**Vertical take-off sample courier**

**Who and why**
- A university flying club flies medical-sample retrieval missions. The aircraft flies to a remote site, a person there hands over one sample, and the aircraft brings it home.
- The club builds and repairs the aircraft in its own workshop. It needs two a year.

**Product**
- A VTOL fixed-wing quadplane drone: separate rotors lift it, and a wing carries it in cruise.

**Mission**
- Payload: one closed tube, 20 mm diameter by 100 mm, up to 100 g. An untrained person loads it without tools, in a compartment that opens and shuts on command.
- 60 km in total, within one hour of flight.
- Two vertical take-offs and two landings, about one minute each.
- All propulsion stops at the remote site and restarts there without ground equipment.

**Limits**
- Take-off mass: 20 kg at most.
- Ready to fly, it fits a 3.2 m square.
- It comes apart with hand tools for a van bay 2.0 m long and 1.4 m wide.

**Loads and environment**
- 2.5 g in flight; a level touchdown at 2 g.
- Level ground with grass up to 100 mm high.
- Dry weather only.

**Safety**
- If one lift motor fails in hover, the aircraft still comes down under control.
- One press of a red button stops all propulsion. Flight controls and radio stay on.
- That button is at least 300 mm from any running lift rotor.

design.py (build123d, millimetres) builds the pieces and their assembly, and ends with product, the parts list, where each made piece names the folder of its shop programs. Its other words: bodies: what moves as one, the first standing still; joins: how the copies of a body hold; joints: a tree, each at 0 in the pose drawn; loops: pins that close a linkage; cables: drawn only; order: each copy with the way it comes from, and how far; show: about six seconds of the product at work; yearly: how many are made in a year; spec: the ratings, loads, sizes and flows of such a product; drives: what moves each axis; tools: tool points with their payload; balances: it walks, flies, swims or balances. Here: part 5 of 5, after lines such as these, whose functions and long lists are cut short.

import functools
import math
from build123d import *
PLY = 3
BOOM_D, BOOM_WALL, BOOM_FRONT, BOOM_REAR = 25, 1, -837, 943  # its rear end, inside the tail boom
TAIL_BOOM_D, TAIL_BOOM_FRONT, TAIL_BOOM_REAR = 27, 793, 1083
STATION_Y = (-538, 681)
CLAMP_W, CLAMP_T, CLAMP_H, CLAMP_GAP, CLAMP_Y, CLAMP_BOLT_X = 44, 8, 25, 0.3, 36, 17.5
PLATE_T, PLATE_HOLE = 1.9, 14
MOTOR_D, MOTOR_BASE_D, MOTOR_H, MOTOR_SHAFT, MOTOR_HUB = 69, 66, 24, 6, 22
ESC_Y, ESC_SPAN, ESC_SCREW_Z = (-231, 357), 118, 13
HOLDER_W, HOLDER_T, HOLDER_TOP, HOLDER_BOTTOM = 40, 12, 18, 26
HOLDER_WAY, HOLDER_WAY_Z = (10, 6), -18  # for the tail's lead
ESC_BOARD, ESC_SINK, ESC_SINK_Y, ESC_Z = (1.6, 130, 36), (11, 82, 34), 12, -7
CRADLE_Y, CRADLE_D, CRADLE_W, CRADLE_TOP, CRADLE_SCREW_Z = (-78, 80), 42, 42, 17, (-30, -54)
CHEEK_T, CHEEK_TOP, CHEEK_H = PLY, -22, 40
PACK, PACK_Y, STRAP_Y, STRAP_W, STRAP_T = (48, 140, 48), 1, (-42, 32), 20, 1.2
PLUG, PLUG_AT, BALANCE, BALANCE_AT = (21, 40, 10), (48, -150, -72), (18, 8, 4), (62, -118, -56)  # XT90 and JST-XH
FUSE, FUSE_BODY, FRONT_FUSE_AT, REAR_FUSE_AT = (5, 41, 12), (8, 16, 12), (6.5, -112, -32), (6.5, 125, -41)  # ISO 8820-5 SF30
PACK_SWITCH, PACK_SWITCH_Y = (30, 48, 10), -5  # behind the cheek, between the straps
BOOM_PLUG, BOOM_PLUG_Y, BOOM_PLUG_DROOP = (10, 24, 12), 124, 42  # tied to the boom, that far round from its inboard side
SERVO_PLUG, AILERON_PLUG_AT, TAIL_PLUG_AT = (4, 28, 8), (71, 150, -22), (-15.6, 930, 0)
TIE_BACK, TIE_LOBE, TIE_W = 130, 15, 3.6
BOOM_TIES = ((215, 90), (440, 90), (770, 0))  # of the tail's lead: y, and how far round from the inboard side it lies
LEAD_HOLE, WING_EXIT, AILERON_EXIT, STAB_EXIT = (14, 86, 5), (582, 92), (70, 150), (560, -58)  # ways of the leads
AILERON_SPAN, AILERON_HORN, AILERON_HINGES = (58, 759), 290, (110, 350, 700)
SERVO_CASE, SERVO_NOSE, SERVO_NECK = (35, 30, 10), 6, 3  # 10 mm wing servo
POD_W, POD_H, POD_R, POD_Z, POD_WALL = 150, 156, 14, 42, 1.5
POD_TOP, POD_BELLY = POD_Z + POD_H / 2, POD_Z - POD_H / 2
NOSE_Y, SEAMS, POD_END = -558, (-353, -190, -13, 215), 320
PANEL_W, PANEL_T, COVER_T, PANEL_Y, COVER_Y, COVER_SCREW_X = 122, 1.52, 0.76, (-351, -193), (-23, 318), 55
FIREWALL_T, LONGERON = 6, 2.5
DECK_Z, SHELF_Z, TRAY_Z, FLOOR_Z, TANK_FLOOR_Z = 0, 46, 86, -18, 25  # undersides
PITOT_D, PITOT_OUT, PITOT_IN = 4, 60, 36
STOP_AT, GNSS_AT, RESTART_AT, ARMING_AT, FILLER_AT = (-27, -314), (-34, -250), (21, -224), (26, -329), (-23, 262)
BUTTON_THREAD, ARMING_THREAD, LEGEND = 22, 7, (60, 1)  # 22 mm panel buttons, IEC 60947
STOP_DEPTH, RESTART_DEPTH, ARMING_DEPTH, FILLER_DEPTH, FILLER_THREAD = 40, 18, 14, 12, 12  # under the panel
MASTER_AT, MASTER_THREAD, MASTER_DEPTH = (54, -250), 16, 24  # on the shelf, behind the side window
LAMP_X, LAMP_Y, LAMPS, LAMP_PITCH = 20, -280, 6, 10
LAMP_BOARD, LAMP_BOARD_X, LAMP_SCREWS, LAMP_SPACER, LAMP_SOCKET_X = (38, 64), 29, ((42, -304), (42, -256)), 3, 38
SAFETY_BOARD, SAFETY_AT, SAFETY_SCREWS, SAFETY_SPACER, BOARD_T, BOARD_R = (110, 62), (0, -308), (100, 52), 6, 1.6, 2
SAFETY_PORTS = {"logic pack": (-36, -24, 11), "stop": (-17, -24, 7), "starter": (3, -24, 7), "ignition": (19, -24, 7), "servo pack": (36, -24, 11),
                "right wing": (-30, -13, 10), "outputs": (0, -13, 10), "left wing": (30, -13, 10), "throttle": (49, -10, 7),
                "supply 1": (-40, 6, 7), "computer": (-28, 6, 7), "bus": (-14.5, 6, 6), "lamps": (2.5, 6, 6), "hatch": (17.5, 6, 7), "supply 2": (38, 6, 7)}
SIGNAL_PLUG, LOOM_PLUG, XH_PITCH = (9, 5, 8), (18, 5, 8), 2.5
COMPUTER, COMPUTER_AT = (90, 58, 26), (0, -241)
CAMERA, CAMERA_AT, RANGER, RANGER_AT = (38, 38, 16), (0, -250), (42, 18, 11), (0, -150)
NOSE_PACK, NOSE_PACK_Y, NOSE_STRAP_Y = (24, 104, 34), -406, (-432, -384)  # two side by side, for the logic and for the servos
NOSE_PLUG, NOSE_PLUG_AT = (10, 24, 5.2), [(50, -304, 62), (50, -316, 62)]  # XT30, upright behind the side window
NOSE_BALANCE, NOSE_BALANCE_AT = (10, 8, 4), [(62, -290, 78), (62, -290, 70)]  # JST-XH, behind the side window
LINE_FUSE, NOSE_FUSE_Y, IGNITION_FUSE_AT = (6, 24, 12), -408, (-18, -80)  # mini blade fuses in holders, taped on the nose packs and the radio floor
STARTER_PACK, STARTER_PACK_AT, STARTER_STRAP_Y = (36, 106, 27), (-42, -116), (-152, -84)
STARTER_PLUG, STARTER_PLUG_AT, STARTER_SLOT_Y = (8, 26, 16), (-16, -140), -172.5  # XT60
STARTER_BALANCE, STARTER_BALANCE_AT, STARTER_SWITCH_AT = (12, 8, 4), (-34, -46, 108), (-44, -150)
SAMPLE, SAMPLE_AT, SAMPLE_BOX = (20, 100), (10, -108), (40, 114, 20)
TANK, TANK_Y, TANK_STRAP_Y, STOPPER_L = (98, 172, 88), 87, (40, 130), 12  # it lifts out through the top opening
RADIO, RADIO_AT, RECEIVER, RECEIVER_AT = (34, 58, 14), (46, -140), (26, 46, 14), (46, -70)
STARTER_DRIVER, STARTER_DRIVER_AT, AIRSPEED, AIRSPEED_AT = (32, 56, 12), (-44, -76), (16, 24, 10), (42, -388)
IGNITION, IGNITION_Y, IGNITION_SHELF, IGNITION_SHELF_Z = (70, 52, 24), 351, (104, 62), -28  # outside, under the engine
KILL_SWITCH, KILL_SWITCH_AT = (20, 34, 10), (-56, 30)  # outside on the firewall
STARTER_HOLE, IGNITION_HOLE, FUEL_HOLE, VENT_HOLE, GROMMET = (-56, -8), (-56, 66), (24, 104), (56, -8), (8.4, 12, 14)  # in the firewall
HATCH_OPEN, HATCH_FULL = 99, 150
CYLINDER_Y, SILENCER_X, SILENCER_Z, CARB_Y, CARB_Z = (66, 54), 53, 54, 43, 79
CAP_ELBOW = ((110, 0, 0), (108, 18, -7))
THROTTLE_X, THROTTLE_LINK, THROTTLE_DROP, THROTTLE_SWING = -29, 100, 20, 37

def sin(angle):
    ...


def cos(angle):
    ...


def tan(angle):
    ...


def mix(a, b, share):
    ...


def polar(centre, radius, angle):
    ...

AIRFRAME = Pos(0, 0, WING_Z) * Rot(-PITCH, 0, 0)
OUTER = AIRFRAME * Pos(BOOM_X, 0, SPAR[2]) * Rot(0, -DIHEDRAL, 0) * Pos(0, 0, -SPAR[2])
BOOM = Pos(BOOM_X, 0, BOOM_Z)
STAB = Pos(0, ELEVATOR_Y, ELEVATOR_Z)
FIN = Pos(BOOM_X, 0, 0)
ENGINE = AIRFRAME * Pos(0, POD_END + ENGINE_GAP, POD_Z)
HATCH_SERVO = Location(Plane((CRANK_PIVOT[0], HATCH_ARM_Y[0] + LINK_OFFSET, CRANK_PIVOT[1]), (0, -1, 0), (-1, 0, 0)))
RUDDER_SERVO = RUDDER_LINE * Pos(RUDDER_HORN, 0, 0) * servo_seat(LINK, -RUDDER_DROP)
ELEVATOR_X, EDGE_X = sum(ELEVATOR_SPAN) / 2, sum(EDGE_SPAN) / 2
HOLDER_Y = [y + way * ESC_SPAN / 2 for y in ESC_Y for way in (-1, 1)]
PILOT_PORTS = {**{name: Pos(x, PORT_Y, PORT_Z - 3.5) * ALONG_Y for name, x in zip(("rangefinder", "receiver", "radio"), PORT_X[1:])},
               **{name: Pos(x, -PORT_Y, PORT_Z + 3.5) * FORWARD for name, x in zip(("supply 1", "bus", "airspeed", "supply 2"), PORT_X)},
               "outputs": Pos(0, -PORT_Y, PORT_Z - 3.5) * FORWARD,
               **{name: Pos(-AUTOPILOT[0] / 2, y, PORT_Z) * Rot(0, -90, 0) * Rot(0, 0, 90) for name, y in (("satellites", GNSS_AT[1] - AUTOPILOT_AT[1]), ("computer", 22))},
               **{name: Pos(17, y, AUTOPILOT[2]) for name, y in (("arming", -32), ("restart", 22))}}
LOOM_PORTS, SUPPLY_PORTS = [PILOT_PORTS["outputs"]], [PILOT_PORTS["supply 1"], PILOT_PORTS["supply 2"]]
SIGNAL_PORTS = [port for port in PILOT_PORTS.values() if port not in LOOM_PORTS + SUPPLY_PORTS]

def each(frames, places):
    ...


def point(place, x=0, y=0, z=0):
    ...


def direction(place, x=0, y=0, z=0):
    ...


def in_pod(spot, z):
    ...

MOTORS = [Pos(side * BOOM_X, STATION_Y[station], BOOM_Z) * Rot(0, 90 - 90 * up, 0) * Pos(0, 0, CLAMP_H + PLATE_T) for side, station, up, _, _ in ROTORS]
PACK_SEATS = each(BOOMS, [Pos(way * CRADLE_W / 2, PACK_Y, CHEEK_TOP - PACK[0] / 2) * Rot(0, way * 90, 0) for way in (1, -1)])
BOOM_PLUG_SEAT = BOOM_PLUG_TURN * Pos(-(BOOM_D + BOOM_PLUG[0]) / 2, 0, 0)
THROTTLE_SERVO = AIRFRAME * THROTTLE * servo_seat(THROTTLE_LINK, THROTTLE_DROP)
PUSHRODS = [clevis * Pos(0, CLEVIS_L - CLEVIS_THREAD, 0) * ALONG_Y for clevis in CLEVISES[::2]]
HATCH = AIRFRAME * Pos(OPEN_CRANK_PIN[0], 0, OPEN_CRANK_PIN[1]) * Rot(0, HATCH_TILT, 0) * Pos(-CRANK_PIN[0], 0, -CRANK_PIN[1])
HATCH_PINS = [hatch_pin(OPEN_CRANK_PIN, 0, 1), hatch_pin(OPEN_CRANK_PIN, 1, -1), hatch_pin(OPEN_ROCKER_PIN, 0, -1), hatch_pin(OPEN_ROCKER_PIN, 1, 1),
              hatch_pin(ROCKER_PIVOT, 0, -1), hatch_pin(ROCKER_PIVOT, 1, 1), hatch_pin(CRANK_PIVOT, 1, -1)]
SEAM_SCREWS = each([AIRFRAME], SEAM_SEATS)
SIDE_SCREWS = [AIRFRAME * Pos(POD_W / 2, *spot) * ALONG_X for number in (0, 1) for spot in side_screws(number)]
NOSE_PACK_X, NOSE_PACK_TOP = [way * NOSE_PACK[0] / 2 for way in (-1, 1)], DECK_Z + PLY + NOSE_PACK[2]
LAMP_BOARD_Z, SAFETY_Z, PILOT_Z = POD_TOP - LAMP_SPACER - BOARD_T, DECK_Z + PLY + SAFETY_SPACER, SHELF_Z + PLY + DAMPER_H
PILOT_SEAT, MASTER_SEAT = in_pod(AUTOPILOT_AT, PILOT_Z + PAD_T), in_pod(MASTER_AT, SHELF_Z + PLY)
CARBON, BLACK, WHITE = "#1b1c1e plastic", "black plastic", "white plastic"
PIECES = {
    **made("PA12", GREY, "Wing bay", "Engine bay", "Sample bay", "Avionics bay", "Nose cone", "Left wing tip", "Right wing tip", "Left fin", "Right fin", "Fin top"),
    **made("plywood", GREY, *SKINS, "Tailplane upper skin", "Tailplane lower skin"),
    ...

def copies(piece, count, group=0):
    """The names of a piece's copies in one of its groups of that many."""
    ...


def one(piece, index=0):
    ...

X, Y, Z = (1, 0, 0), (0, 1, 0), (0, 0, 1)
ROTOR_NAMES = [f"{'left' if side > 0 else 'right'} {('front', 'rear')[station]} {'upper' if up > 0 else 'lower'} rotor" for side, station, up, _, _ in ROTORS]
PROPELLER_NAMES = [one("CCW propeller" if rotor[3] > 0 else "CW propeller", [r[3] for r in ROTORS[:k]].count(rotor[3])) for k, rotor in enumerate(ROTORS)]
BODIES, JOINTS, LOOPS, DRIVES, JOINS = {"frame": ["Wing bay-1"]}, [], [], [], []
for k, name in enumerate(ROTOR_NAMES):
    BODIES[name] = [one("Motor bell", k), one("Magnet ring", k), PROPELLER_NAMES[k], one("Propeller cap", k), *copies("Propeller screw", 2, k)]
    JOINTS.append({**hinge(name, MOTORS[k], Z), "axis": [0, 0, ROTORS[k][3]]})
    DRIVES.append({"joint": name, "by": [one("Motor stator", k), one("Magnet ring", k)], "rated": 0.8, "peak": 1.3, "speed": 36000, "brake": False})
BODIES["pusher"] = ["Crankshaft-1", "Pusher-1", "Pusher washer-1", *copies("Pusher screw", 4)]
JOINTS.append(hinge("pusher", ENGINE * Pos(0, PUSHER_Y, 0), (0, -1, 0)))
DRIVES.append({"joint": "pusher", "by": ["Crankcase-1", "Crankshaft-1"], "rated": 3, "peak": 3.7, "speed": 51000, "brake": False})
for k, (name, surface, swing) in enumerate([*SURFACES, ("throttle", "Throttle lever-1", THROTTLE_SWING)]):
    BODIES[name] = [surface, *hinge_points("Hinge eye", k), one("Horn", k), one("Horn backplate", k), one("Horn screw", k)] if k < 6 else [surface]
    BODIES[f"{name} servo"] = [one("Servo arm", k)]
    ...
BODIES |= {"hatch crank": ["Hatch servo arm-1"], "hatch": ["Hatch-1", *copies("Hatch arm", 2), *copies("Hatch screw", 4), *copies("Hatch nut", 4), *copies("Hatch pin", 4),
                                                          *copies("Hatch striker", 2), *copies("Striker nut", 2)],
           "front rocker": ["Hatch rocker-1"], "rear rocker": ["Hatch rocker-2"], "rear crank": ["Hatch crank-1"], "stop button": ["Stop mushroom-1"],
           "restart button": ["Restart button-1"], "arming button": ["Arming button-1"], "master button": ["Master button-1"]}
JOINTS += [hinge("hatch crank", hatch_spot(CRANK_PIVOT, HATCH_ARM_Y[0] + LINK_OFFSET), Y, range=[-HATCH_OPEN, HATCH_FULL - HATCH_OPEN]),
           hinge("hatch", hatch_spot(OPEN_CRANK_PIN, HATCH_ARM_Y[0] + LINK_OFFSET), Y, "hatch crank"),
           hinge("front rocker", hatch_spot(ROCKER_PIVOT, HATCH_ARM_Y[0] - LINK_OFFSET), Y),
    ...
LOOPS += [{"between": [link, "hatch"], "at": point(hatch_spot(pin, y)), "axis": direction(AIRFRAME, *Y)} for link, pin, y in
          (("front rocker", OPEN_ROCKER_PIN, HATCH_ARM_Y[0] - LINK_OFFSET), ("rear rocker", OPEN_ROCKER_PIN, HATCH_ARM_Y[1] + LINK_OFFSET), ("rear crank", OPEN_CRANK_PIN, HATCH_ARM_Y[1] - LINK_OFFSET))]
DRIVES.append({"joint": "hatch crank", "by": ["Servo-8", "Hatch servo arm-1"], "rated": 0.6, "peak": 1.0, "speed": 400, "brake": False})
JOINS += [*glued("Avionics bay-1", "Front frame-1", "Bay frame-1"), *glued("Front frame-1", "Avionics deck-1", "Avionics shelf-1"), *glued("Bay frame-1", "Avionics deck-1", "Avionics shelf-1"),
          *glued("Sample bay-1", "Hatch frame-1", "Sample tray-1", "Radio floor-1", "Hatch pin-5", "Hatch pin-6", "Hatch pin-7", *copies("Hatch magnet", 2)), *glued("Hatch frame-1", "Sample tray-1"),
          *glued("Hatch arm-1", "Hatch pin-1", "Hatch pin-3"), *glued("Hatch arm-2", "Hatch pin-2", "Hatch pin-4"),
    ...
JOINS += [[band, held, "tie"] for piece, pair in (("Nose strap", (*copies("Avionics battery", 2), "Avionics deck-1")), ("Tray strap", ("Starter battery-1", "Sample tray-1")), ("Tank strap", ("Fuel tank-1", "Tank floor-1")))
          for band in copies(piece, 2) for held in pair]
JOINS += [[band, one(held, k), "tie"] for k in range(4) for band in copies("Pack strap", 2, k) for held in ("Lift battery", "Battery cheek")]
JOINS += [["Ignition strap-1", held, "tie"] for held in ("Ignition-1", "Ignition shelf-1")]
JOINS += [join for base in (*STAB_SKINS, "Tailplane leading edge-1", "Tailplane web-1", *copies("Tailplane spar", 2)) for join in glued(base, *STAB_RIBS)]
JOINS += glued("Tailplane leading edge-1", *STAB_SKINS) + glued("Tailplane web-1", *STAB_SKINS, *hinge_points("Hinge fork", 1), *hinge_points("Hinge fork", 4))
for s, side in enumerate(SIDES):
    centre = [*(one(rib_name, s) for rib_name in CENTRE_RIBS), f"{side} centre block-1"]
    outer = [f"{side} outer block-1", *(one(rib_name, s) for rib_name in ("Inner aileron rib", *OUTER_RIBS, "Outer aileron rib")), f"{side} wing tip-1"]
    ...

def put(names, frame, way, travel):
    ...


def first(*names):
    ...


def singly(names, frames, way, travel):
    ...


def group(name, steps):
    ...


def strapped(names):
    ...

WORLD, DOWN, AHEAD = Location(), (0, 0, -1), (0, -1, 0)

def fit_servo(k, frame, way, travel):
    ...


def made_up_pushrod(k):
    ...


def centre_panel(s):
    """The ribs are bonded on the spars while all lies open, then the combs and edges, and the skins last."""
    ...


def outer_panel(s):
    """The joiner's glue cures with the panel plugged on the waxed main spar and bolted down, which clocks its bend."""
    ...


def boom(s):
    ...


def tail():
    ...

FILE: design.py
def at_seam(piece):
    return [step for pair in range(3) for step in put(copies(piece, 2, pair), SEAM_SCREWS[2 * pair], Z, 10)]


def engine_bay():
    engine = ["Crankcase-1", "Crankshaft-1", "Intake block-1", "Carburettor-1", "Throttle lever-1", "Starter-1",
              *(name for piece in ("Crank bearing", "Cylinder", "Plug cap", "Silencer") for name in copies(piece, 2))]
    mounted = [*first(*engine), *put(copies("Engine standoff", 4), AIRFRAME, AHEAD, 10), *put(copies("Engine isolator", 4), AIRFRAME, AHEAD, 25)]
    steps = [*first("Firewall-1"), *put([*copies("Grommet", 4), "Ignition shelf-1", "Kill switch-1"], AIRFRAME, Y, 12), *put("Ignition-1", AIRFRAME, Z, 10), *strapped(["Ignition strap-1"]),
             *put(["Throttle bracket-1", "Starter well-1"], AIRFRAME, AHEAD, 10), *fit_servo(6, AIRFRAME, X, 30), *made_up_pushrod(6), *put("@pushrod 7", PUSHRODS[6], Z, 110),
             *group("engine", mounted), *put("@engine", AIRFRAME, Y, 80), *put(copies("Engine washer", 4), AIRFRAME, AHEAD, 10), *put(copies("Engine bolt", 4), AIRFRAME, AHEAD, 20),
             *put("Clevis pin-13", AIRFRAME, (-1, 0, 0), 70), {"put": ["Clevis pin-14"], "path": [[-5.2, 0, 0], [0, 0, 80]]}, *put("Engine bay-1", AIRFRAME, AHEAD, 90)]
    return group("engine bay", steps) + put("@engine bay", AIRFRAME, Y, 20)


def sample_bay():
    tray = [*first("Sample tray-1"), *put("Sample holder-1", AIRFRAME, Z, 10), *put(copies("Sample liner", 2), AIRFRAME, Z, 30)]
    floor = [*first("Radio floor-1"), *put(["Telemetry radio-1", "Receiver-1", "Starter controller-1", "Pack switch-5", "Ignition fuse-1"], AIRFRAME, Z, 10), *put("Rangefinder-1", AIRFRAME, DOWN, 10)]
    hatch = [*first("Hatch-1"), *put(copies("Hatch arm", 2), HATCH, DOWN, 10), *put(copies("Hatch screw", 4), HATCH, Z, 20), *put(copies("Hatch nut", 4), HATCH, DOWN, 8),
             *put(copies("Hatch striker", 2), HATCH, DOWN, 12), *put(copies("Striker nut", 2), HATCH, Z, 10)]
    pins = singly(copies("Hatch pin", 6), HATCH_PINS, Z, 11) + [{"put": ["Hatch pin-7"], "path": [[round(v * 12, 3) for v in direction(HATCH_PINS[6], *Z)], [-35, 0, 0], [0, 0, 40]]}]
    steps = [*first("Sample bay-1"), *put(copies("Hatch magnet", 2), AIRFRAME, Z, 10), *fit_servo(7, AIRFRAME, (-1, 0, 0), 25), *put([*copies("Hatch rocker", 2), "Hatch crank-1"], AIRFRAME, Z, 40), *pins[4:],
             *group("hatch", hatch), *put("@hatch", HATCH, Z, 30), *pins[:4],
             *group("radio floor", floor), *put("@radio floor", AIRFRAME, Y, 175), *group("sample tray", tray), *put("@sample tray", AIRFRAME, Y, 175), *put("Hatch frame-1", AIRFRAME, Y, 20),
             *put("Starter battery-1", AIRFRAME, Z, 40), *strapped(copies("Tray strap", 2)), *put(["Starter plug-1", "Starter balance plug-1"], AIRFRAME, Z, 35)]
    return group("sample bay", steps) + put("@sample bay", AIRFRAME, AHEAD, 20)


def avionics_bay():
    nuts = copies("Board nut", 6)
    shelf = [*first("Avionics shelf-1"), *put(["Master switch-1", "Master button-1"], AIRFRAME, Z, 30), *put("Master nut-1", AIRFRAME, DOWN, 30)]
    rack = [*first("Avionics deck-1"), *put([*copies("Board standoff", 4), "Computer-1", "Airspeed sensor-1"], AIRFRAME, Z, 10), *put("Camera-1", AIRFRAME, DOWN, 10),
            *put(nuts[2:], AIRFRAME, DOWN, 10), *put("Safety board-1", AIRFRAME, Z, 30), *put(copies("Board screw", 4), AIRFRAME, Z, 20),
            *put("Bay frame-1", AIRFRAME, Y, 10), *group("shelf", shelf), {"put": ["@shelf"], "path": [[round(4 * v, 3) for v in direction(AIRFRAME, *AHEAD)], [0, 0, 80]]}, *put("Front frame-1", AIRFRAME, AHEAD, 130),
            *put(copies("Damper", 4), AIRFRAME, Z, 10), *put("Autopilot plate-1", AIRFRAME, Z, 10), *put("Autopilot-1", AIRFRAME, Z, 10),
            *singly([*copies("Signal plug", len(SIGNAL_PORTS)), *copies("Supply plug", 2), "Loom plug-1"], each([PILOT_SEAT], SIGNAL_PORTS + SUPPLY_PORTS + LOOM_PORTS), Z, 15)]
    steps = [*first("Avionics bay-1"), *at_seam("Seam insert"), *group("rack", rack), *put("@rack", AIRFRAME, Y, 280), *singly(copies("Avionics battery", 2), [AIRFRAME] * 2, AHEAD, 110),
             *strapped(copies("Nose strap", 2)), *put(copies("Avionics fuse", 2), AIRFRAME, Z, 20), *put(copies("Avionics plug", 2) + copies("Avionics balance plug", 2), AIRFRAME, X, 40)]
    panel = [*first("Top panel-1"), *put(["Stop legend-1", "Satellite receiver-1"], AIRFRAME, Z, 25), *put(["Arming switch-1", "Arming button-1"], AIRFRAME, Z, 25),
             *put(["Stop switch-1", "Stop mushroom-1"], AIRFRAME, Z, 45), *put(["Restart switch-1", "Restart button-1"], AIRFRAME, Z, 25), *put([*copies("Button nut", 2), "Arming nut-1"], AIRFRAME, DOWN, 45),
             *group("lamp board", first("Lamp board-1") + put(copies("Lamp", LAMPS), AIRFRAME, Z, 8)), *put(copies("Lamp spacer", 2), AIRFRAME, DOWN, 10), *put("@lamp board", AIRFRAME, DOWN, 15),
             *put(copies("Lamp screw", 2), AIRFRAME, Z, 15), *put(nuts[:2], AIRFRAME, DOWN, 10)]
    return [*group("avionics bay", steps), *put("@avionics bay", AIRFRAME, AHEAD, 20),
            *group("nose", first("Nose cone-1") + put("Pitot tube-1", AIRFRAME, AHEAD, 30)), *put("@nose", AIRFRAME, AHEAD, 120), *at_seam("Seam screw"),
            *group("top panel", panel), *put("@top panel", AIRFRAME, Z, 50)]


ORDER = [*first("Wing bay-1"), *put(["Main spar-1", "Rear spar-1"], AIRFRAME, X, 700),
         *group("tank", first("Tank floor-1") + put("Fuel tank-1", AIRFRAME, Z, 10) + strapped(copies("Tank strap", 2))), *put("@tank", AIRFRAME, Y, 230), *put("Tank frame-1", AIRFRAME, Y, 25),
         *engine_bay(), *sample_bay(), *avionics_bay(),
         *group("rear cover", first("Rear cover-1") + put("Fuel filler-1", AIRFRAME, Z, 15) + put("Filler nut-1", AIRFRAME, DOWN, 15)), *put("@rear cover", AIRFRAME, Z, 20), *put(copies("Cover screw", 10), AIRFRAME, Z, 10),
         *put(["Radio cover-1", "Tank cover-1"], AIRFRAME, X, 10), *put(copies("Side screw", len(SIDE_SCREWS)), AIRFRAME, X, 10),
         *centre_panel(0), *centre_panel(1), *outer_panel(0), *outer_panel(1), *boom(0), *boom(1), *tail()]
for k, seat in enumerate(PACK_SEATS):
    ORDER += put(one("Battery cheek", k), seat, Z, 60) + put(copies("Cheek screw", 4, k), seat, Z, 12) + put(one("Pack switch", k), WORLD, DOWN, 40)
    ORDER += put(one("Lift battery", k), seat, Z, 20) + strapped(copies("Pack strap", 2, k))
ORDER += put([*copies("Battery plug", 4), *copies("Balance plug", 4), *copies("Boom plug", 2), *copies("Servo plug", 4)], WORLD, DOWN, 12) + put(copies("Lift fuse", 8), WORLD, DOWN, 20)
ORDER += strapped(copies("Cable tie", 4) + copies("Lead tie", 4) + copies("Boom tie", 2 * len(BOOM_TIES)) + copies("Plug tie", 2))
for k, motor in enumerate(MOTORS):
    ORDER += put(PROPELLER_NAMES[k], motor, Z, 10) + put(one("Propeller cap", k), motor, Z, 10) + put(copies("Propeller screw", 2, k), motor, Z, 15)
ORDER += put("Pusher-1", AIRFRAME, Y, 30) + put("Pusher washer-1", AIRFRAME, Y, 10) + put(copies("Pusher screw", 4), AIRFRAME, Y, 35)



RED, DARK, ORANGE, SLEEVE, HOSE = "#c4231b rubber", "black rubber", "#f06a1e rubber", "#2a2a2c plastic", "#e3d24a rubber"
SIGNAL, SUPPLY, RIBBON = ("#c8401e plastic", "#6b3320 plastic"), (RED, DARK), (WHITE, "#5a3a8a plastic")  # leads whose cores lie side by side
PHASE_WIRE, PACK_WIRE, POWER_WIRE, THIN_WIRE, SIGNAL_WIRE, LOOM_WIRE = 3.4, 5, 4, 3, 2.4, 5.5  # over the insulation: 14, 10, 12 and 16 AWG, servo lead, 18 cores
SPARK_WIRE, FUEL_HOSE, AIR_HOSES = 5, 5, 6
CABLES = []


def via(frame, *corners):
    return [Vector(point(frame, *corner)) for corner in corners]


def pod(*corners):
    return via(AIRFRAME, *corners)


def on_side(side, spots):
    return [Vector(side * spot.X, spot.Y, spot.Z) for spot in spots]


def lay(diameter, finish, spots):
    """A lead along the straight runs between spots, with each corner rounded as widely as its runs allow."""
    runs = [b - a for a, b in zip(spots, spots[1:])]
    ways = [run.normalized() for run in runs]
    halves = [0, *(tan(a.get_angle(b) / 2) for a, b in zip(ways, ways[1:])), 0]
    room = [0.97 * run.length / max(a + b, 0.001) for run, a, b in zip(runs, halves, halves[1:])]
    beside = Plane(spots[0], z_dir=ways[0]).x_dir
    stations = [(spots[0], ways[0], beside)]
    for k, (before, after) in enumerate(zip(ways, ways[1:]), 1):
        ease = halves[k] * min(room[k - 1], room[k], 8 * diameter)
        stations.append((spots[k] - before * ease, before, beside))
        beside = beside - (before + after) * (beside.dot(after) / (1 + before.dot(after)))
        stations.append((spots[k] + after * ease, after, beside))
    stations.append((spots[-1], ways[-1], beside))
    cores = [(finish, 0)] if isinstance(finish, str) else list(zip(finish, (diameter / 4, -diameter / 4)))
    for colour, shift in cores:
        CABLES.append({"d": diameter / len(cores), "finish": colour,
                       "through": [["frame", [round(v, 2) for v in spot + side * shift], [round(v, 4) for v in way]] for spot, way, side in stations]})


def lay_both(diameter, finish, spots):
    for side in (1, -1):
        lay(diameter, finish, on_side(side, spots))


def from_pilot(port, reach):
    return via(PILOT_SEAT * PILOT_PORTS[port], (0, 0, SIGNAL_PLUG[2] / 2), (0, 0, reach))


def to_board(port, height, pole=0, along=0):
    x, y, tall = SAFETY_PORTS[port]
    return via(in_pod(SAFETY_AT, SAFETY_Z + BOARD_T), (x + pole, y + along, height), (x + pole, y + along, tall))


def aft_from_board(port, x):
    """Between the computer and the shelf, and through the bay frame."""
    return to_board(port, 31)[::-1] + pod((x, -283, 34), (x, -196, 34))


def service_loop(centre, radius, start, low, high):
    """One turn of slack, from that angle, which lets the top panel lift 100 mm."""
    return pod(*((*polar(centre, radius, start + 60 * k), low + (high - low) * k / 6) for k in range(7)))


def to_servo(place):
    return via(place, *[(-24, SERVO_NOSE - SERVO_CASE[1] - reach, 0) for reach in (25, 0)])


def from_boom_plug(x, z, reach=12):
    return via(BOOM_PLUG_SEAT, (x, BOOM_PLUG[1] / 2, z), (x, BOOM_PLUG[1] / 2 + reach, z))


def controller_pad(station, way, along, z, wire):
    """A solder pad on the outboard (1) or inboard (-1) controller, along toward its motor."""
    return way * (HOLDER_W / 2 + ESC_BOARD[0] + wire / 2), ESC_Y[station] + (2 * station - 1) * along, ESC_Z + z


def signal_lead(station, way, start, *corners):
    """From the boom's plug by those corners to a controller's input; it is laid from the controller, where its cores lie flat."""
    return (start + via(BOOM, *corners, *(controller_pad(station, way, along, 0, SIGNAL_WIRE / 2) for along in (-92, -55))))[::-1]


def phase_lead(station, way, k):
    on, motor = 2 * station - 1, STATION_Y[station]

    def round_boom(radius, angle, back):
        x, z = polar((0, 0), radius, angle + 14 * k)
        return way * x, motor - on * back, way * z

    entry = [(-way * 3.6 * k, motor - on * back, way * (CLAMP_H + PLATE_T + 3.6)) for back in (54, MOTOR_BASE_D / 2)]
    return via(BOOM, *(controller_pad(station, way, along, way * 5 * k, PHASE_WIRE) for along in (55, 76)),
               round_boom(TIE_LOBE, 0, 190), round_boom(TIE_LOBE, 0, TIE_BACK - 12), round_boom(17, 45, 92), round_boom(19, 85, 70), *entry)


def spare_coil():
    """The spare length of a signal lead, hanked on the inboard pack."""
    return [(-62 + (33 + 2.5 * (k // 6 % 2)) * cos(60 * k + 15 * (k // 6)), -4 + (36 - 2.5 * (k // 6)) * sin(60 * k + 15 * (k // 6)), CHEEK_TOP + 3 + 0.42 * k) for k in range(23, -1, -1)]


PACK_FACE, PACK_MIDDLE = PACK_Y - PACK[1] / 2, CHEEK_TOP - PACK[0] / 2
SWITCH_X, (SWITCH_FRONT, SWITCH_REAR) = (CRADLE_W - PACK_SWITCH[2]) / 2, (PACK_SWITCH_Y + way * PACK_SWITCH[1] / 2 for way in (-1, 1))
UNDER_BOOM = -(BOOM_D + THIN_WIRE) / 2 - 0.2


def fused(pole, before, ends, after):
    """A feed on both booms; the red one is parted by its fuse, which lies between those ends."""
    for corners in ([*before, ends[0]], [ends[1], *after]) if pole > 0 else ([*before, *after],):
        lay_both(POWER_WIRE, RED if pole > 0 else DARK, via(BOOM, *corners))


# Lift: each pack feeds, over its switch, the front and the rear controller on its side of the boom
for way in (1, -1):
    for pole, finish in ((1, RED), (-1, DARK)):
        x, y, z = way * (PLUG_AT[0] + 5 * pole), *PLUG_AT[1:]
        channel, terminal = way * REAR_FUSE_AT[0], way * SWITCH_X
        inlet, front, rear = PACK_MIDDLE - 3.5 + 2.75 * pole, FRONT_FUSE_AT[2] + 4.5 * (pole - 1), REAR_FUSE_AT[2] + 5 * (pole - 1)
        lay_both(PACK_WIRE, finish, via(BOOM, (x + way * 8, PACK_FACE, PACK_MIDDLE - 6), (x + way * 8, PACK_FACE - 14, PACK_MIDDLE - 6), (x, y + 34, z), (x, y + PLUG[1] / 2, z)))
        lay_both(PACK_WIRE, finish, via(BOOM, (x, y - PLUG[1] / 2, z), (x, y - 44 - 3 * pole, z), (channel, y - 44 - 3 * pole, inlet - 10), (channel, y + 10, inlet), (channel, CRADLE_Y[0] + 12, inlet),
                                        (terminal, SWITCH_FRONT - 12, inlet - 3), (terminal, SWITCH_FRONT, inlet - 3)))
        fused(pole, [(terminal, SWITCH_FRONT, front - 2), (terminal, SWITCH_FRONT - 12, front - 2), (channel, CRADLE_Y[0] + 12, front)],
              [(channel, FRONT_FUSE_AT[1] + end * FUSE[1] / 2, front) for end in (1, -1)],
              [(channel, FRONT_FUSE_AT[1] - 28, front), controller_pad(0, way, -70, 5 * pole, 2 * POWER_WIRE), controller_pad(0, way, -55, 5 * pole, POWER_WIRE)])
        fused(pole, [(terminal, SWITCH_REAR, rear), (terminal, SWITCH_REAR + 12, rear), (channel, CRADLE_Y[1] - 14, rear)], [(channel, REAR_FUSE_AT[1] + end * FUSE[1] / 2, rear) for end in (-1, 1)],
              [(channel, 200, rear), *(controller_pad(1, way, along, 5 * pole, POWER_WIRE) for along in (-88, -55))])
    lay_both(THIN_WIRE, RIBBON, via(BOOM, *[(way * 38, PACK_FACE - reach, PACK_MIDDLE + 8) for reach in (0, 11)], *[(way * BALANCE_AT[0], BALANCE_AT[1] + reach, BALANCE_AT[2] + 2) for reach in (16, 4)]))
    for station in (0, 1):
        for phase in (-1, 0, 1):
            lay_both(PHASE_WIRE, ORANGE, phase_lead(station, way, phase))

# Signals: one loom from the safety board through each wing root to its boom's plug, and from there to four controllers, two pack switches and three servos
BOOM_PLUG_X, _, BOOM_PLUG_Z = point(BOOM.inverse() * BOOM_PLUG_SEAT)
for side, port in ((1, "left wing"), (-1, "right wing")):
    inside = pod((30, -40, 8), (36, *LEAD_HOLE[1:]), (545, LEAD_HOLE[1], LEAD_HOLE[2] + 2), (*WING_EXIT, LEAD_HOLE[2] + 2))
    outside = via(BOOM, (BOOM_PLUG_X - 2, WING_EXIT[1], BOOM_PLUG_Z), (BOOM_PLUG_X, BOOM_PLUG_Y - BOOM_PLUG[1] / 2, BOOM_PLUG_Z))
    lay(LOOM_WIRE, SLEEVE, aft_from_board(port, side * 30) + on_side(side, inside + outside))
    lay_both(SIGNAL_WIRE, SIGNAL, signal_lead(1, side, from_boom_plug(-3, 1.5 - 1.5 * side), (-17 + 2 * side, 180, -13 - 2 * side), (side * 14, 225, -22)))
    lay_both(SIGNAL_WIRE, SIGNAL, from_boom_plug(1.5, -3 - 1.5 * side, 9) + via(BOOM, (side * 5, 145, -30), (side * 5, 60, -29), (side * SWITCH_X, SWITCH_REAR + 14, -34), (side * SWITCH_X, SWITCH_REAR, -34)))
lay_both(SIGNAL_WIRE, SIGNAL, signal_lead(0, 1, from_boom_plug(-1, -4.5), (0, 148, -32), (0, 100, -27), (0, -88, -27), (4, -104, -18)))
lay_both(SIGNAL_WIRE, SIGNAL, signal_lead(0, -1, from_boom_plug(-1, 4.5), (-52, 148, -14), (-52, 62, -10), (-26, 36, -7), *spare_coil(), (-29, -92, -19)))
lay_both(SIGNAL_WIRE, SIGNAL, from_boom_plug(-1, -1.5, 16) + via(BOOM, (4, 153, -27), (30, 152, -30), (*AILERON_PLUG_AT[:2], -62), (*AILERON_PLUG_AT[:2], AILERON_PLUG_AT[2] - SERVO_PLUG[1] / 2)))
lay_both(SIGNAL_WIRE, SIGNAL, via(BOOM, (*AILERON_PLUG_AT[:2], AILERON_PLUG_AT[2] + SERVO_PLUG[1] / 2)) + via(OUTER, (*AILERON_EXIT, 4), (110, 153, 4), (AILERON_HORN - SERVO_NECK - SERVO_CASE[0], 153, 4)))
# The tail's lead lies taut along the boom, in its ties and through both rear holders, so that it can't sag toward the lower rotor
lay_both(THIN_WIRE, SIGNAL, from_boom_plug(-3, -3.5) + via(BOOM, (-10, 178, -17.5), *[(0, BOOM_TIES[0][0] + reach, UNDER_BOOM) for reach in (-12, 12)], *[(0, y, HOLDER_WAY_Z + 1) for y in (HOLDER_Y[2] - 12, HOLDER_Y[3] + 8)],
                                                           *[(0, BOOM_TIES[1][0] + reach, UNDER_BOOM) for reach in (-6, 6)], (-11, 456, -11), (-16, 465, 0), (-11.6, 478, 8.1), (-11.6, 570, 8.1), (-26, 625, 2), (-26, 730, 0),
                                                           *[(UNDER_BOOM, BOOM_TIES[2][0] + reach, 0) for reach in (-10, 10)], (TAIL_PLUG_AT[0] - 0.6, TAIL_BOOM_FRONT, 0),
                                                           *[(TAIL_PLUG_AT[0], TAIL_PLUG_AT[1] - reach, TAIL_PLUG_AT[2]) for reach in (105, SERVO_PLUG[1] / 2)]))
for z, onward in ((1.5, via(STAB, (STAB_EXIT[0] + 8, -100, -26), (*STAB_EXIT, -22), (*STAB_EXIT, 0.5), (400, -62, 0.5), (ELEVATOR_X + SERVO_NECK + SERVO_CASE[0], -62, 0.5))), (-1.5, to_servo(FIN * RUDDER_SERVO))):
    lay_both(SIGNAL_WIRE, SIGNAL, via(BOOM, *[(TAIL_PLUG_AT[0], TAIL_PLUG_AT[1] + SERVO_PLUG[1] / 2 + reach, TAIL_PLUG_AT[2] + z) for reach in (0, 56)]) + onward)

# Pod: the starter's pack, over its plug and switch to the starter and the ignition
STARTER_END, PANEL_Z = STARTER_PACK_AT[1] + STARTER_PACK[1] / 2, POD_TOP + PANEL_T
DRIVER_FRONT, DRIVER_END = (STARTER_DRIVER_AT[1] + way * STARTER_DRIVER[1] / 2 for way in (-1, 1))
DRIVER_X, DRIVER_Z, SWITCHED_Y = STARTER_DRIVER_AT[0], FLOOR_Z + PLY + STARTER_DRIVER[2] / 2, STARTER_SWITCH_AT[1] + PACK_SWITCH[1] / 2
IGNITION_REAR, IGNITION_Z = IGNITION_Y + IGNITION[1] / 2, IGNITION_SHELF_Z + FIREWALL_T + IGNITION[2] / 2
KILL_X, KILL_FACE, KILL_Z = KILL_SWITCH_AT[0], POD_END + KILL_SWITCH[2], KILL_SWITCH_AT[1]


def to_kill_switch(shift):
    """Low along the pod, a little right of its middle, and out through the firewall."""
    x, z = IGNITION_HOLE[0] + shift, IGNITION_HOLE[1]
    return pod((shift - 22, -20, -4), (shift - 22, 60, -10), (shift - 22, 215, -10), (x, 280, z), (x, KILL_FACE + 15, z), (x, KILL_FACE + 15, KILL_Z + 10), (x, KILL_FACE, KILL_Z + 10))


for pole, finish in ((1, RED), (-1, DARK)):
    (x, y), z, down = STARTER_PLUG_AT, TRAY_Z + PLY + STARTER_PLUG[2] / 2 + 3.5 * pole, STARTER_SLOT_Y - 2.5 * pole
    beside, out = STARTER_PACK_AT[0] + STARTER_PACK[0] / 2 + 3, STARTER_HOLE[1] + 2 * pole
    lay(PHASE_WIRE, finish, pod((STARTER_PACK_AT[0] - 4, STARTER_END, z), (STARTER_PACK_AT[0] - 4, STARTER_END + 13, z), (beside, STARTER_END + 13, z), (beside, y + 26, z), (x - 2, y + STARTER_PLUG[1] / 2, z)))
    lay(PHASE_WIRE, finish, pod((x, y - STARTER_PLUG[1] / 2, z), (x, down, z + 6), (x, down, TRAY_Z - 1), (x, down, 50), (DRIVER_X + 4 * pole, -168, 16), (DRIVER_X + 4 * pole, -168, FLOOR_Z + PLY + PACK_SWITCH[2])))
    lay(PHASE_WIRE, finish, pod(*[(DRIVER_X - 6 + 2.5 * pole, y, DRIVER_Z) for y in (SWITCHED_Y, DRIVER_FRONT)]))
    lay(PHASE_WIRE, finish, pod((-38 + 2.5 * pole, DRIVER_END, DRIVER_Z + 2), (-38 + 2.5 * pole, 215, DRIVER_Z + 2), (STARTER_HOLE[0], 280, out), (STARTER_HOLE[0], POD_END + 18 - 2 * pole, out))
        + via(ENGINE, (-42, -7 - 2 * pole, -28), (-42, -7 - 2 * pole, 0), (-19, -7 - 2 * pole, 0)))
FUSE_X, FUSE_Y, FUSE_Z = *IGNITION_FUSE_AT, FLOOR_Z + PLY + LINE_FUSE[2] / 2
lay(THIN_WIRE, SUPPLY, pod((DRIVER_X + 10, SWITCHED_Y, DRIVER_Z), (DRIVER_X + 10, SWITCHED_Y + 8, DRIVER_Z), (FUSE_X, FUSE_Y - 24, FUSE_Z), (FUSE_X, FUSE_Y - LINE_FUSE[1] / 2, FUSE_Z)))
lay(THIN_WIRE, SUPPLY, pod((FUSE_X, FUSE_Y + LINE_FUSE[1] / 2, FUSE_Z), (FUSE_X, FUSE_Y + 24, FUSE_Z)) + to_kill_switch(-2))
lay(THIN_WIRE, SUPPLY, pod((KILL_X, KILL_FACE, KILL_Z - 10), (KILL_X, IGNITION_REAR - 8, KILL_Z - 10), (KILL_X, IGNITION_REAR - 8, IGNITION_Z), (-IGNITION[0] / 2, IGNITION_REAR - 8, IGNITION_Z)))
lay(SIGNAL_WIRE, RIBBON, pod(*[(STARTER_BALANCE_AT[0], y, STARTER_BALANCE_AT[2] + 2) for y in (STARTER_END, STARTER_BALANCE_AT[1] - STARTER_BALANCE[1] / 2)]))

# Pod: each nose pack, over its fuse, its plug and one pole of the master switch to the safety board
MASTER_LUG, NOSE_PACK_END, OVER_PACKS = MASTER_AT[1] - MASTER_THREAD / 2, NOSE_PACK_Y - NOSE_PACK[1] / 2, NOSE_PACK_TOP + LINE_FUSE[2] / 2
for k, (pack, (x, y, z), balance, port) in enumerate(zip(NOSE_PACK_X, NOSE_PLUG_AT, NOSE_BALANCE_AT, ("logic pack", "servo pack"))):
    lug, high = 36 - 7 * k, 92 - 4 * k
    red, dark, ribbon = (pod((pack + shift, NOSE_PACK_END, 24), (pack + shift, NOSE_PACK_END - 13, 24), (pack + shift, NOSE_PACK_END - 13, OVER_PACKS)) for shift in (3, -3, 8))
    into_plug = [pod((pack + 3 * pole, -386, OVER_PACKS), (x + 2.5 * pole, -360, high), (x + 2.5 * pole, y, high), (x + 2.5 * pole, y, z + NOSE_PLUG[1] / 2)) for pole in (1, -1)]
    fuse = [pod((pack + 3, NOSE_FUSE_Y + end * LINE_FUSE[1] / 2, OVER_PACKS)) for end in (-1, 1)]
    lay(THIN_WIRE, RED, red + fuse[0])
    lay(THIN_WIRE, RED, fuse[1] + into_plug[0])
    lay(THIN_WIRE, DARK, dark + into_plug[1])
    lay(THIN_WIRE, RED, pod((x + 2.5, y, z - NOSE_PLUG[1] / 2), (x + 2.5, y, lug), (MASTER_AT[0] + 2, MASTER_LUG, lug)))
    lay(THIN_WIRE, RED, pod((MASTER_AT[0] - 2, MASTER_LUG, lug), (x - 6, -290, lug), (x - 6, -310, lug + 2)) + to_board(port, 27 - 4 * k, 2.5))
    lay(THIN_WIRE, DARK, pod((x - 2.5, y, z - NOSE_PLUG[1] / 2), (x - 2.5, y, 40)) + to_board(port, 30.5 - 4 * k, -2.5))
    lay(SIGNAL_WIRE, RIBBON, ribbon + pod((pack + 8, -390, OVER_PACKS), (56, -360, balance[2] + 2), (56, -335, balance[2] + 2), *[(balance[0], balance[1] - reach, balance[2] + 2) for reach in (24, NOSE_BALANCE[1] / 2)]))

# Pod: from the safety board
for port, reach, wire, finish in (("supply 1", 16, THIN_WIRE, SUPPLY), ("supply 2", 16, THIN_WIRE, SUPPLY), ("bus", 19, SIGNAL_WIRE, RIBBON), ("outputs", 28, POWER_WIRE, RIBBON)):
    lay(wire, finish, from_pilot(port, reach) + to_board(port, 30))
lay(THIN_WIRE, SUPPLY, pod((-20, COMPUTER_AT[1] - COMPUTER[1] / 2, 24), (-20, -279, 24), (-24, -290, 29)) + to_board("computer", 20))
lay(SIGNAL_WIRE, SIGNAL, aft_from_board("starter", -6) + pod((DRIVER_X, DRIVER_FRONT + 8, 22), (DRIVER_X, DRIVER_FRONT + 8, FLOOR_Z + PLY + STARTER_DRIVER[2])))
lay(SIGNAL_WIRE, SIGNAL, aft_from_board("starter", -10) + pod((*STARTER_SWITCH_AT, 22), (*STARTER_SWITCH_AT, FLOOR_Z + PLY + PACK_SWITCH[2])))
lay(SIGNAL_WIRE, SIGNAL, aft_from_board("ignition", 10) + to_kill_switch(2))
lay(SIGNAL_WIRE, SIGNAL, aft_from_board("hatch", 20) + pod((30, -186, 62)) + to_servo(AIRFRAME * HATCH_SERVO))
lay(SIGNAL_WIRE, SIGNAL, to_board("throttle", 14, along=XH_PITCH / 2)[::-1] + pod((49, -283, 14), (49, -196, 14), (6, -35, 19.5), (6, 210, 19.5), (-36, 232, 50)) + to_servo(THROTTLE_SERVO))

# Pod: the top panel's leads
lay(THIN_WIRE, SUPPLY, pod((*STOP_AT, PANEL_Z + LEGEND[1] - STOP_DEPTH)) + service_loop((STOP_AT[0] - 18, STOP_AT[1]), 18, 0, 68, 56) + to_board("stop", 30))
lay(THIN_WIRE, RIBBON, to_board("lamps", 74)[::-1] + service_loop((20, -280), 18, 240, 88, 96) + pod((LAMP_SOCKET_X, LAMP_Y, 96), (LAMP_SOCKET_X, LAMP_Y, LAMP_BOARD_Z - 6)))
lay(SIGNAL_WIRE, SIGNAL, from_pilot("arming", 13) + service_loop((10, -318), 18, 120, 88, 96) + pod((*ARMING_AT, 96), (*ARMING_AT, PANEL_Z - ARMING_DEPTH)))
lay(SIGNAL_WIRE, SIGNAL, from_pilot("restart", 12) + service_loop((-6, -232), 18, 90, 86, 92)[:-2] + pod((*RESTART_AT, 93), (*RESTART_AT, PANEL_Z - RESTART_DEPTH)))
lay(THIN_WIRE, SUPPLY, from_pilot("satellites", 14) + service_loop((-48, -250), 18, 90, 76, 96) + pod((*GNSS_AT, 104), (*GNSS_AT, PANEL_Z)))

# Pod: sensors and radios
lay(SIGNAL_WIRE, SIGNAL, from_pilot("airspeed", 14) + pod((28, -338, 36), (AIRSPEED_AT[0], -356, 16), (AIRSPEED_AT[0], -364, 8), (AIRSPEED_AT[0], AIRSPEED_AT[1] + AIRSPEED[1] / 2, 8)))
lay(SIGNAL_WIRE, SIGNAL, from_pilot("computer", 40) + pod((-58, -230, 18), (-COMPUTER[0] / 2, -230, 18)))
lay(THIN_WIRE, SUPPLY, pod((-CAMERA[0] / 2, CAMERA_AT[1], -10), (-58, CAMERA_AT[1], -10), (-58, CAMERA_AT[1], 16), (-COMPUTER[0] / 2, CAMERA_AT[1], 16)))
lay(SIGNAL_WIRE, SIGNAL, from_pilot("radio", 20) + pod((RADIO_AT[0], -186, -8), (RADIO_AT[0], RADIO_AT[1] - RADIO[1] / 2, -8)))
lay(SIGNAL_WIRE, SIGNAL, from_pilot("receiver", 26) + pod((*RECEIVER_AT, 22), (*RECEIVER_AT, FLOOR_Z + PLY + RECEIVER[2])))
lay(SIGNAL_WIRE, SIGNAL, from_pilot("rangefinder", 26) + pod((0, RANGER_AT[1] + 30, 20), (0, RANGER_AT[1] + 30, FLOOR_Z - 7), (0, RANGER_AT[1] + RANGER[1] / 2, FLOOR_Z - 7)))

# Engine: pickup and spark leads, which stay outside the pod, and the feed, filler and vent hoses; then the pitot's two hoses, long enough to draw the nose clear
STOPPER_Y, STOPPER_Z = TANK_Y + TANK[1] / 2 + STOPPER_L, TANK_FLOOR_Z + PLY + TANK[2] / 2
lay(SIGNAL_WIRE, SUPPLY, pod((0, IGNITION_REAR, IGNITION_Z)) + via(ENGINE, (0, 108, IGNITION_Z - POD_Z), (0, 108, -20)))
for side, y in zip((1, -1), CYLINDER_Y):
    lay(SPARK_WIRE, DARK, on_side(side, pod((16, IGNITION_REAR, IGNITION_Z), (16, IGNITION_REAR + 25, IGNITION_Z)) + via(ENGINE * Pos(0, y, 0), (50, 42, -44), mix(*CAP_ELBOW, 2.4), CAP_ELBOW[1])))
lay(FUEL_HOSE, HOSE, pod((7, STOPPER_Y, STOPPER_Z + 4), (7, 225, STOPPER_Z + 4), (FUEL_HOLE[0], 280, FUEL_HOLE[1]), (FUEL_HOLE[0], 335, FUEL_HOLE[1]))
    + via(ENGINE * Pos(0, CARB_Y, CARB_Z), (FUEL_HOLE[0], -30, -6), (FUEL_HOLE[0], -18, -6)))
lay(FUEL_HOSE, HOSE, pod((-7, STOPPER_Y, STOPPER_Z + 4), (-7, 215, STOPPER_Z + 4), (*FILLER_AT, STOPPER_Z + 4), (*FILLER_AT, PANEL_Z - FILLER_DEPTH)))
lay(FUEL_HOSE, HOSE, pod((0, STOPPER_Y, STOPPER_Z - 7), (0, 214, STOPPER_Z - 7), (VENT_HOLE[0], 260, VENT_HOLE[1]), (VENT_HOLE[0], POD_END + 22, VENT_HOLE[1]),
                         (VENT_HOLE[0] + 2, POD_END + 24, VENT_HOLE[1] - 20), (VENT_HOLE[0] + 4, POD_END + 24, POD_BELLY - 10)))
lay(AIR_HOSES, ("clear", "clear"), pod((0, NOSE_Y + PITOT_IN, POD_Z), (0, -502, POD_Z), (-28, -465, 64), (-34, -392, 82), (16, -392, 88), (40, -440, 62), (38, -440, 8), (AIRSPEED_AT[0], AIRSPEED_AT[1] - AIRSPEED[1] / 2, 8)))


def spun(turns):
    return dict.fromkeys(ROTOR_NAMES, 360 * turns)


def steered(roll, pitch, yaw):
    return {"left aileron": roll, "right aileron": -roll, "left elevator": pitch, "right elevator": pitch, "left rudder": yaw, "right rudder": -yaw}


product = {
    "name": "Twin-boom VTOL quadplane",
    "yearly": 2,
    "pieces": PIECES,
    "bodies": BODIES,
    "joins": JOINS,
    "joints": JOINTS,
    "loops": LOOPS,
    "drives": DRIVES,
    "tools": [{"on": "Sample holder-1", "at": point(in_pod(SAMPLE_AT, TRAY_Z + PLY + SAMPLE_BOX[2] / 2)), "payload_kg": 0.1}],
    "balances": True,
    # Lift rails: four packs, 22.2 V, 90 A peak each. 10 AWG over an XT90 plug to the pack's 120 A switch, 12 AWG and a 60 A fuse to each of two 60 A controllers, three 14 AWG phases
    #   to each 45 A motor; the outboard packs feed the upper rotors, the inboard packs the lower ones. The controllers sense back-EMF, so there are no encoders or brakes.
    #   Each switch reports its pack's volts and amps on the CAN bus in the wing loom, so the autopilot lands before a pack is flat.
    # Engine rail: 3S pack, 11.1 V 41 A peak, 14 AWG over an XT60 plug to a fifth pack switch. From there 40 A through the starter's fused controller to the starter,
    #   and 1 A over a 3 A fuse and the opto-isolated kill switch to the ignition, with its pickup lead and two spark leads. It shares no wire with the flight controls.
    # Logic rail: 2S pack, 7.4 V 2.3 A, 16 AWG over a 15 A fuse, an XT30 plug and the master switch's first pole to the safety board. There two 3 A converters, each with its fuse, give
    #   5 V 1.7 A to the autopilot's first supply (3 A plug) and 5 V 1.2 A to the computer with its camera.
    # Servo rail: a second 2S pack, 7.4 V 4 A and 11 A peak, likewise over the master switch's second pole. Each of the eight servos (1.2 A) has its own 1.5 A resetting fuse and core:
    #   ailerons, elevators and rudders in the wing looms, throttle and hatch in their own leads. A third converter gives the autopilot's second supply, so it outlives either pack.
    # The autopilot feeds and reads the satellite receiver, airspeed sensor, rangefinder, both radios, the arming switch and the restart button, each by a lead to its own socket.
    #   Its 16 outputs go over the safety board to eight lift controllers, six surface servos, the throttle servo and the kill switch, which stops the engine alone.
    #   The board's I2C driver gives eight more: hatch servo, starter controller and six lamps. The bus lead also brings both nose packs' volts, the outputs' lead the engine's speed.
    # Stop: the button's three closed contacts, fed from either nose pack, hold the pack switches on: one for the upper rotors, one for the lower, one for the engine rail and
    #   the hatch servo. Pressed, it cuts their power; the autopilot sees that and disarms. Logic, radios and the flight servos stay on, and no reset of the autopilot cuts a drive.
    "cables": CABLES,
    "order": ORDER,
    "show": [{"move": {"hatch crank": -HATCH_OPEN}, "seconds": 0.9},
             {"move": {**spun(3), "pusher": 180}, "seconds": 1.3, "steady": True},
             {"move": {**spun(5), "pusher": 900, "throttle": THROTTLE_SWING, **steered(0, -20, 0)}, "seconds": 1, "steady": True},
             {"move": {"pusher": 1800, **steered(20, 20, 25)}, "seconds": 0.9, "steady": True},
             {"move": {"pusher": 2700, **steered(-20, -20, -25)}, "seconds": 0.9, "steady": True},
             {"move": {**spun(8), "pusher": 3240, "throttle": 0, **steered(0, 0, 0)}, "seconds": 1.3, "steady": True},
             {"move": {"hatch crank": HATCH_FULL - HATCH_OPEN}, "seconds": 0.9}],
    "spec": {"grams": 14000, "volts": 22.2},
}
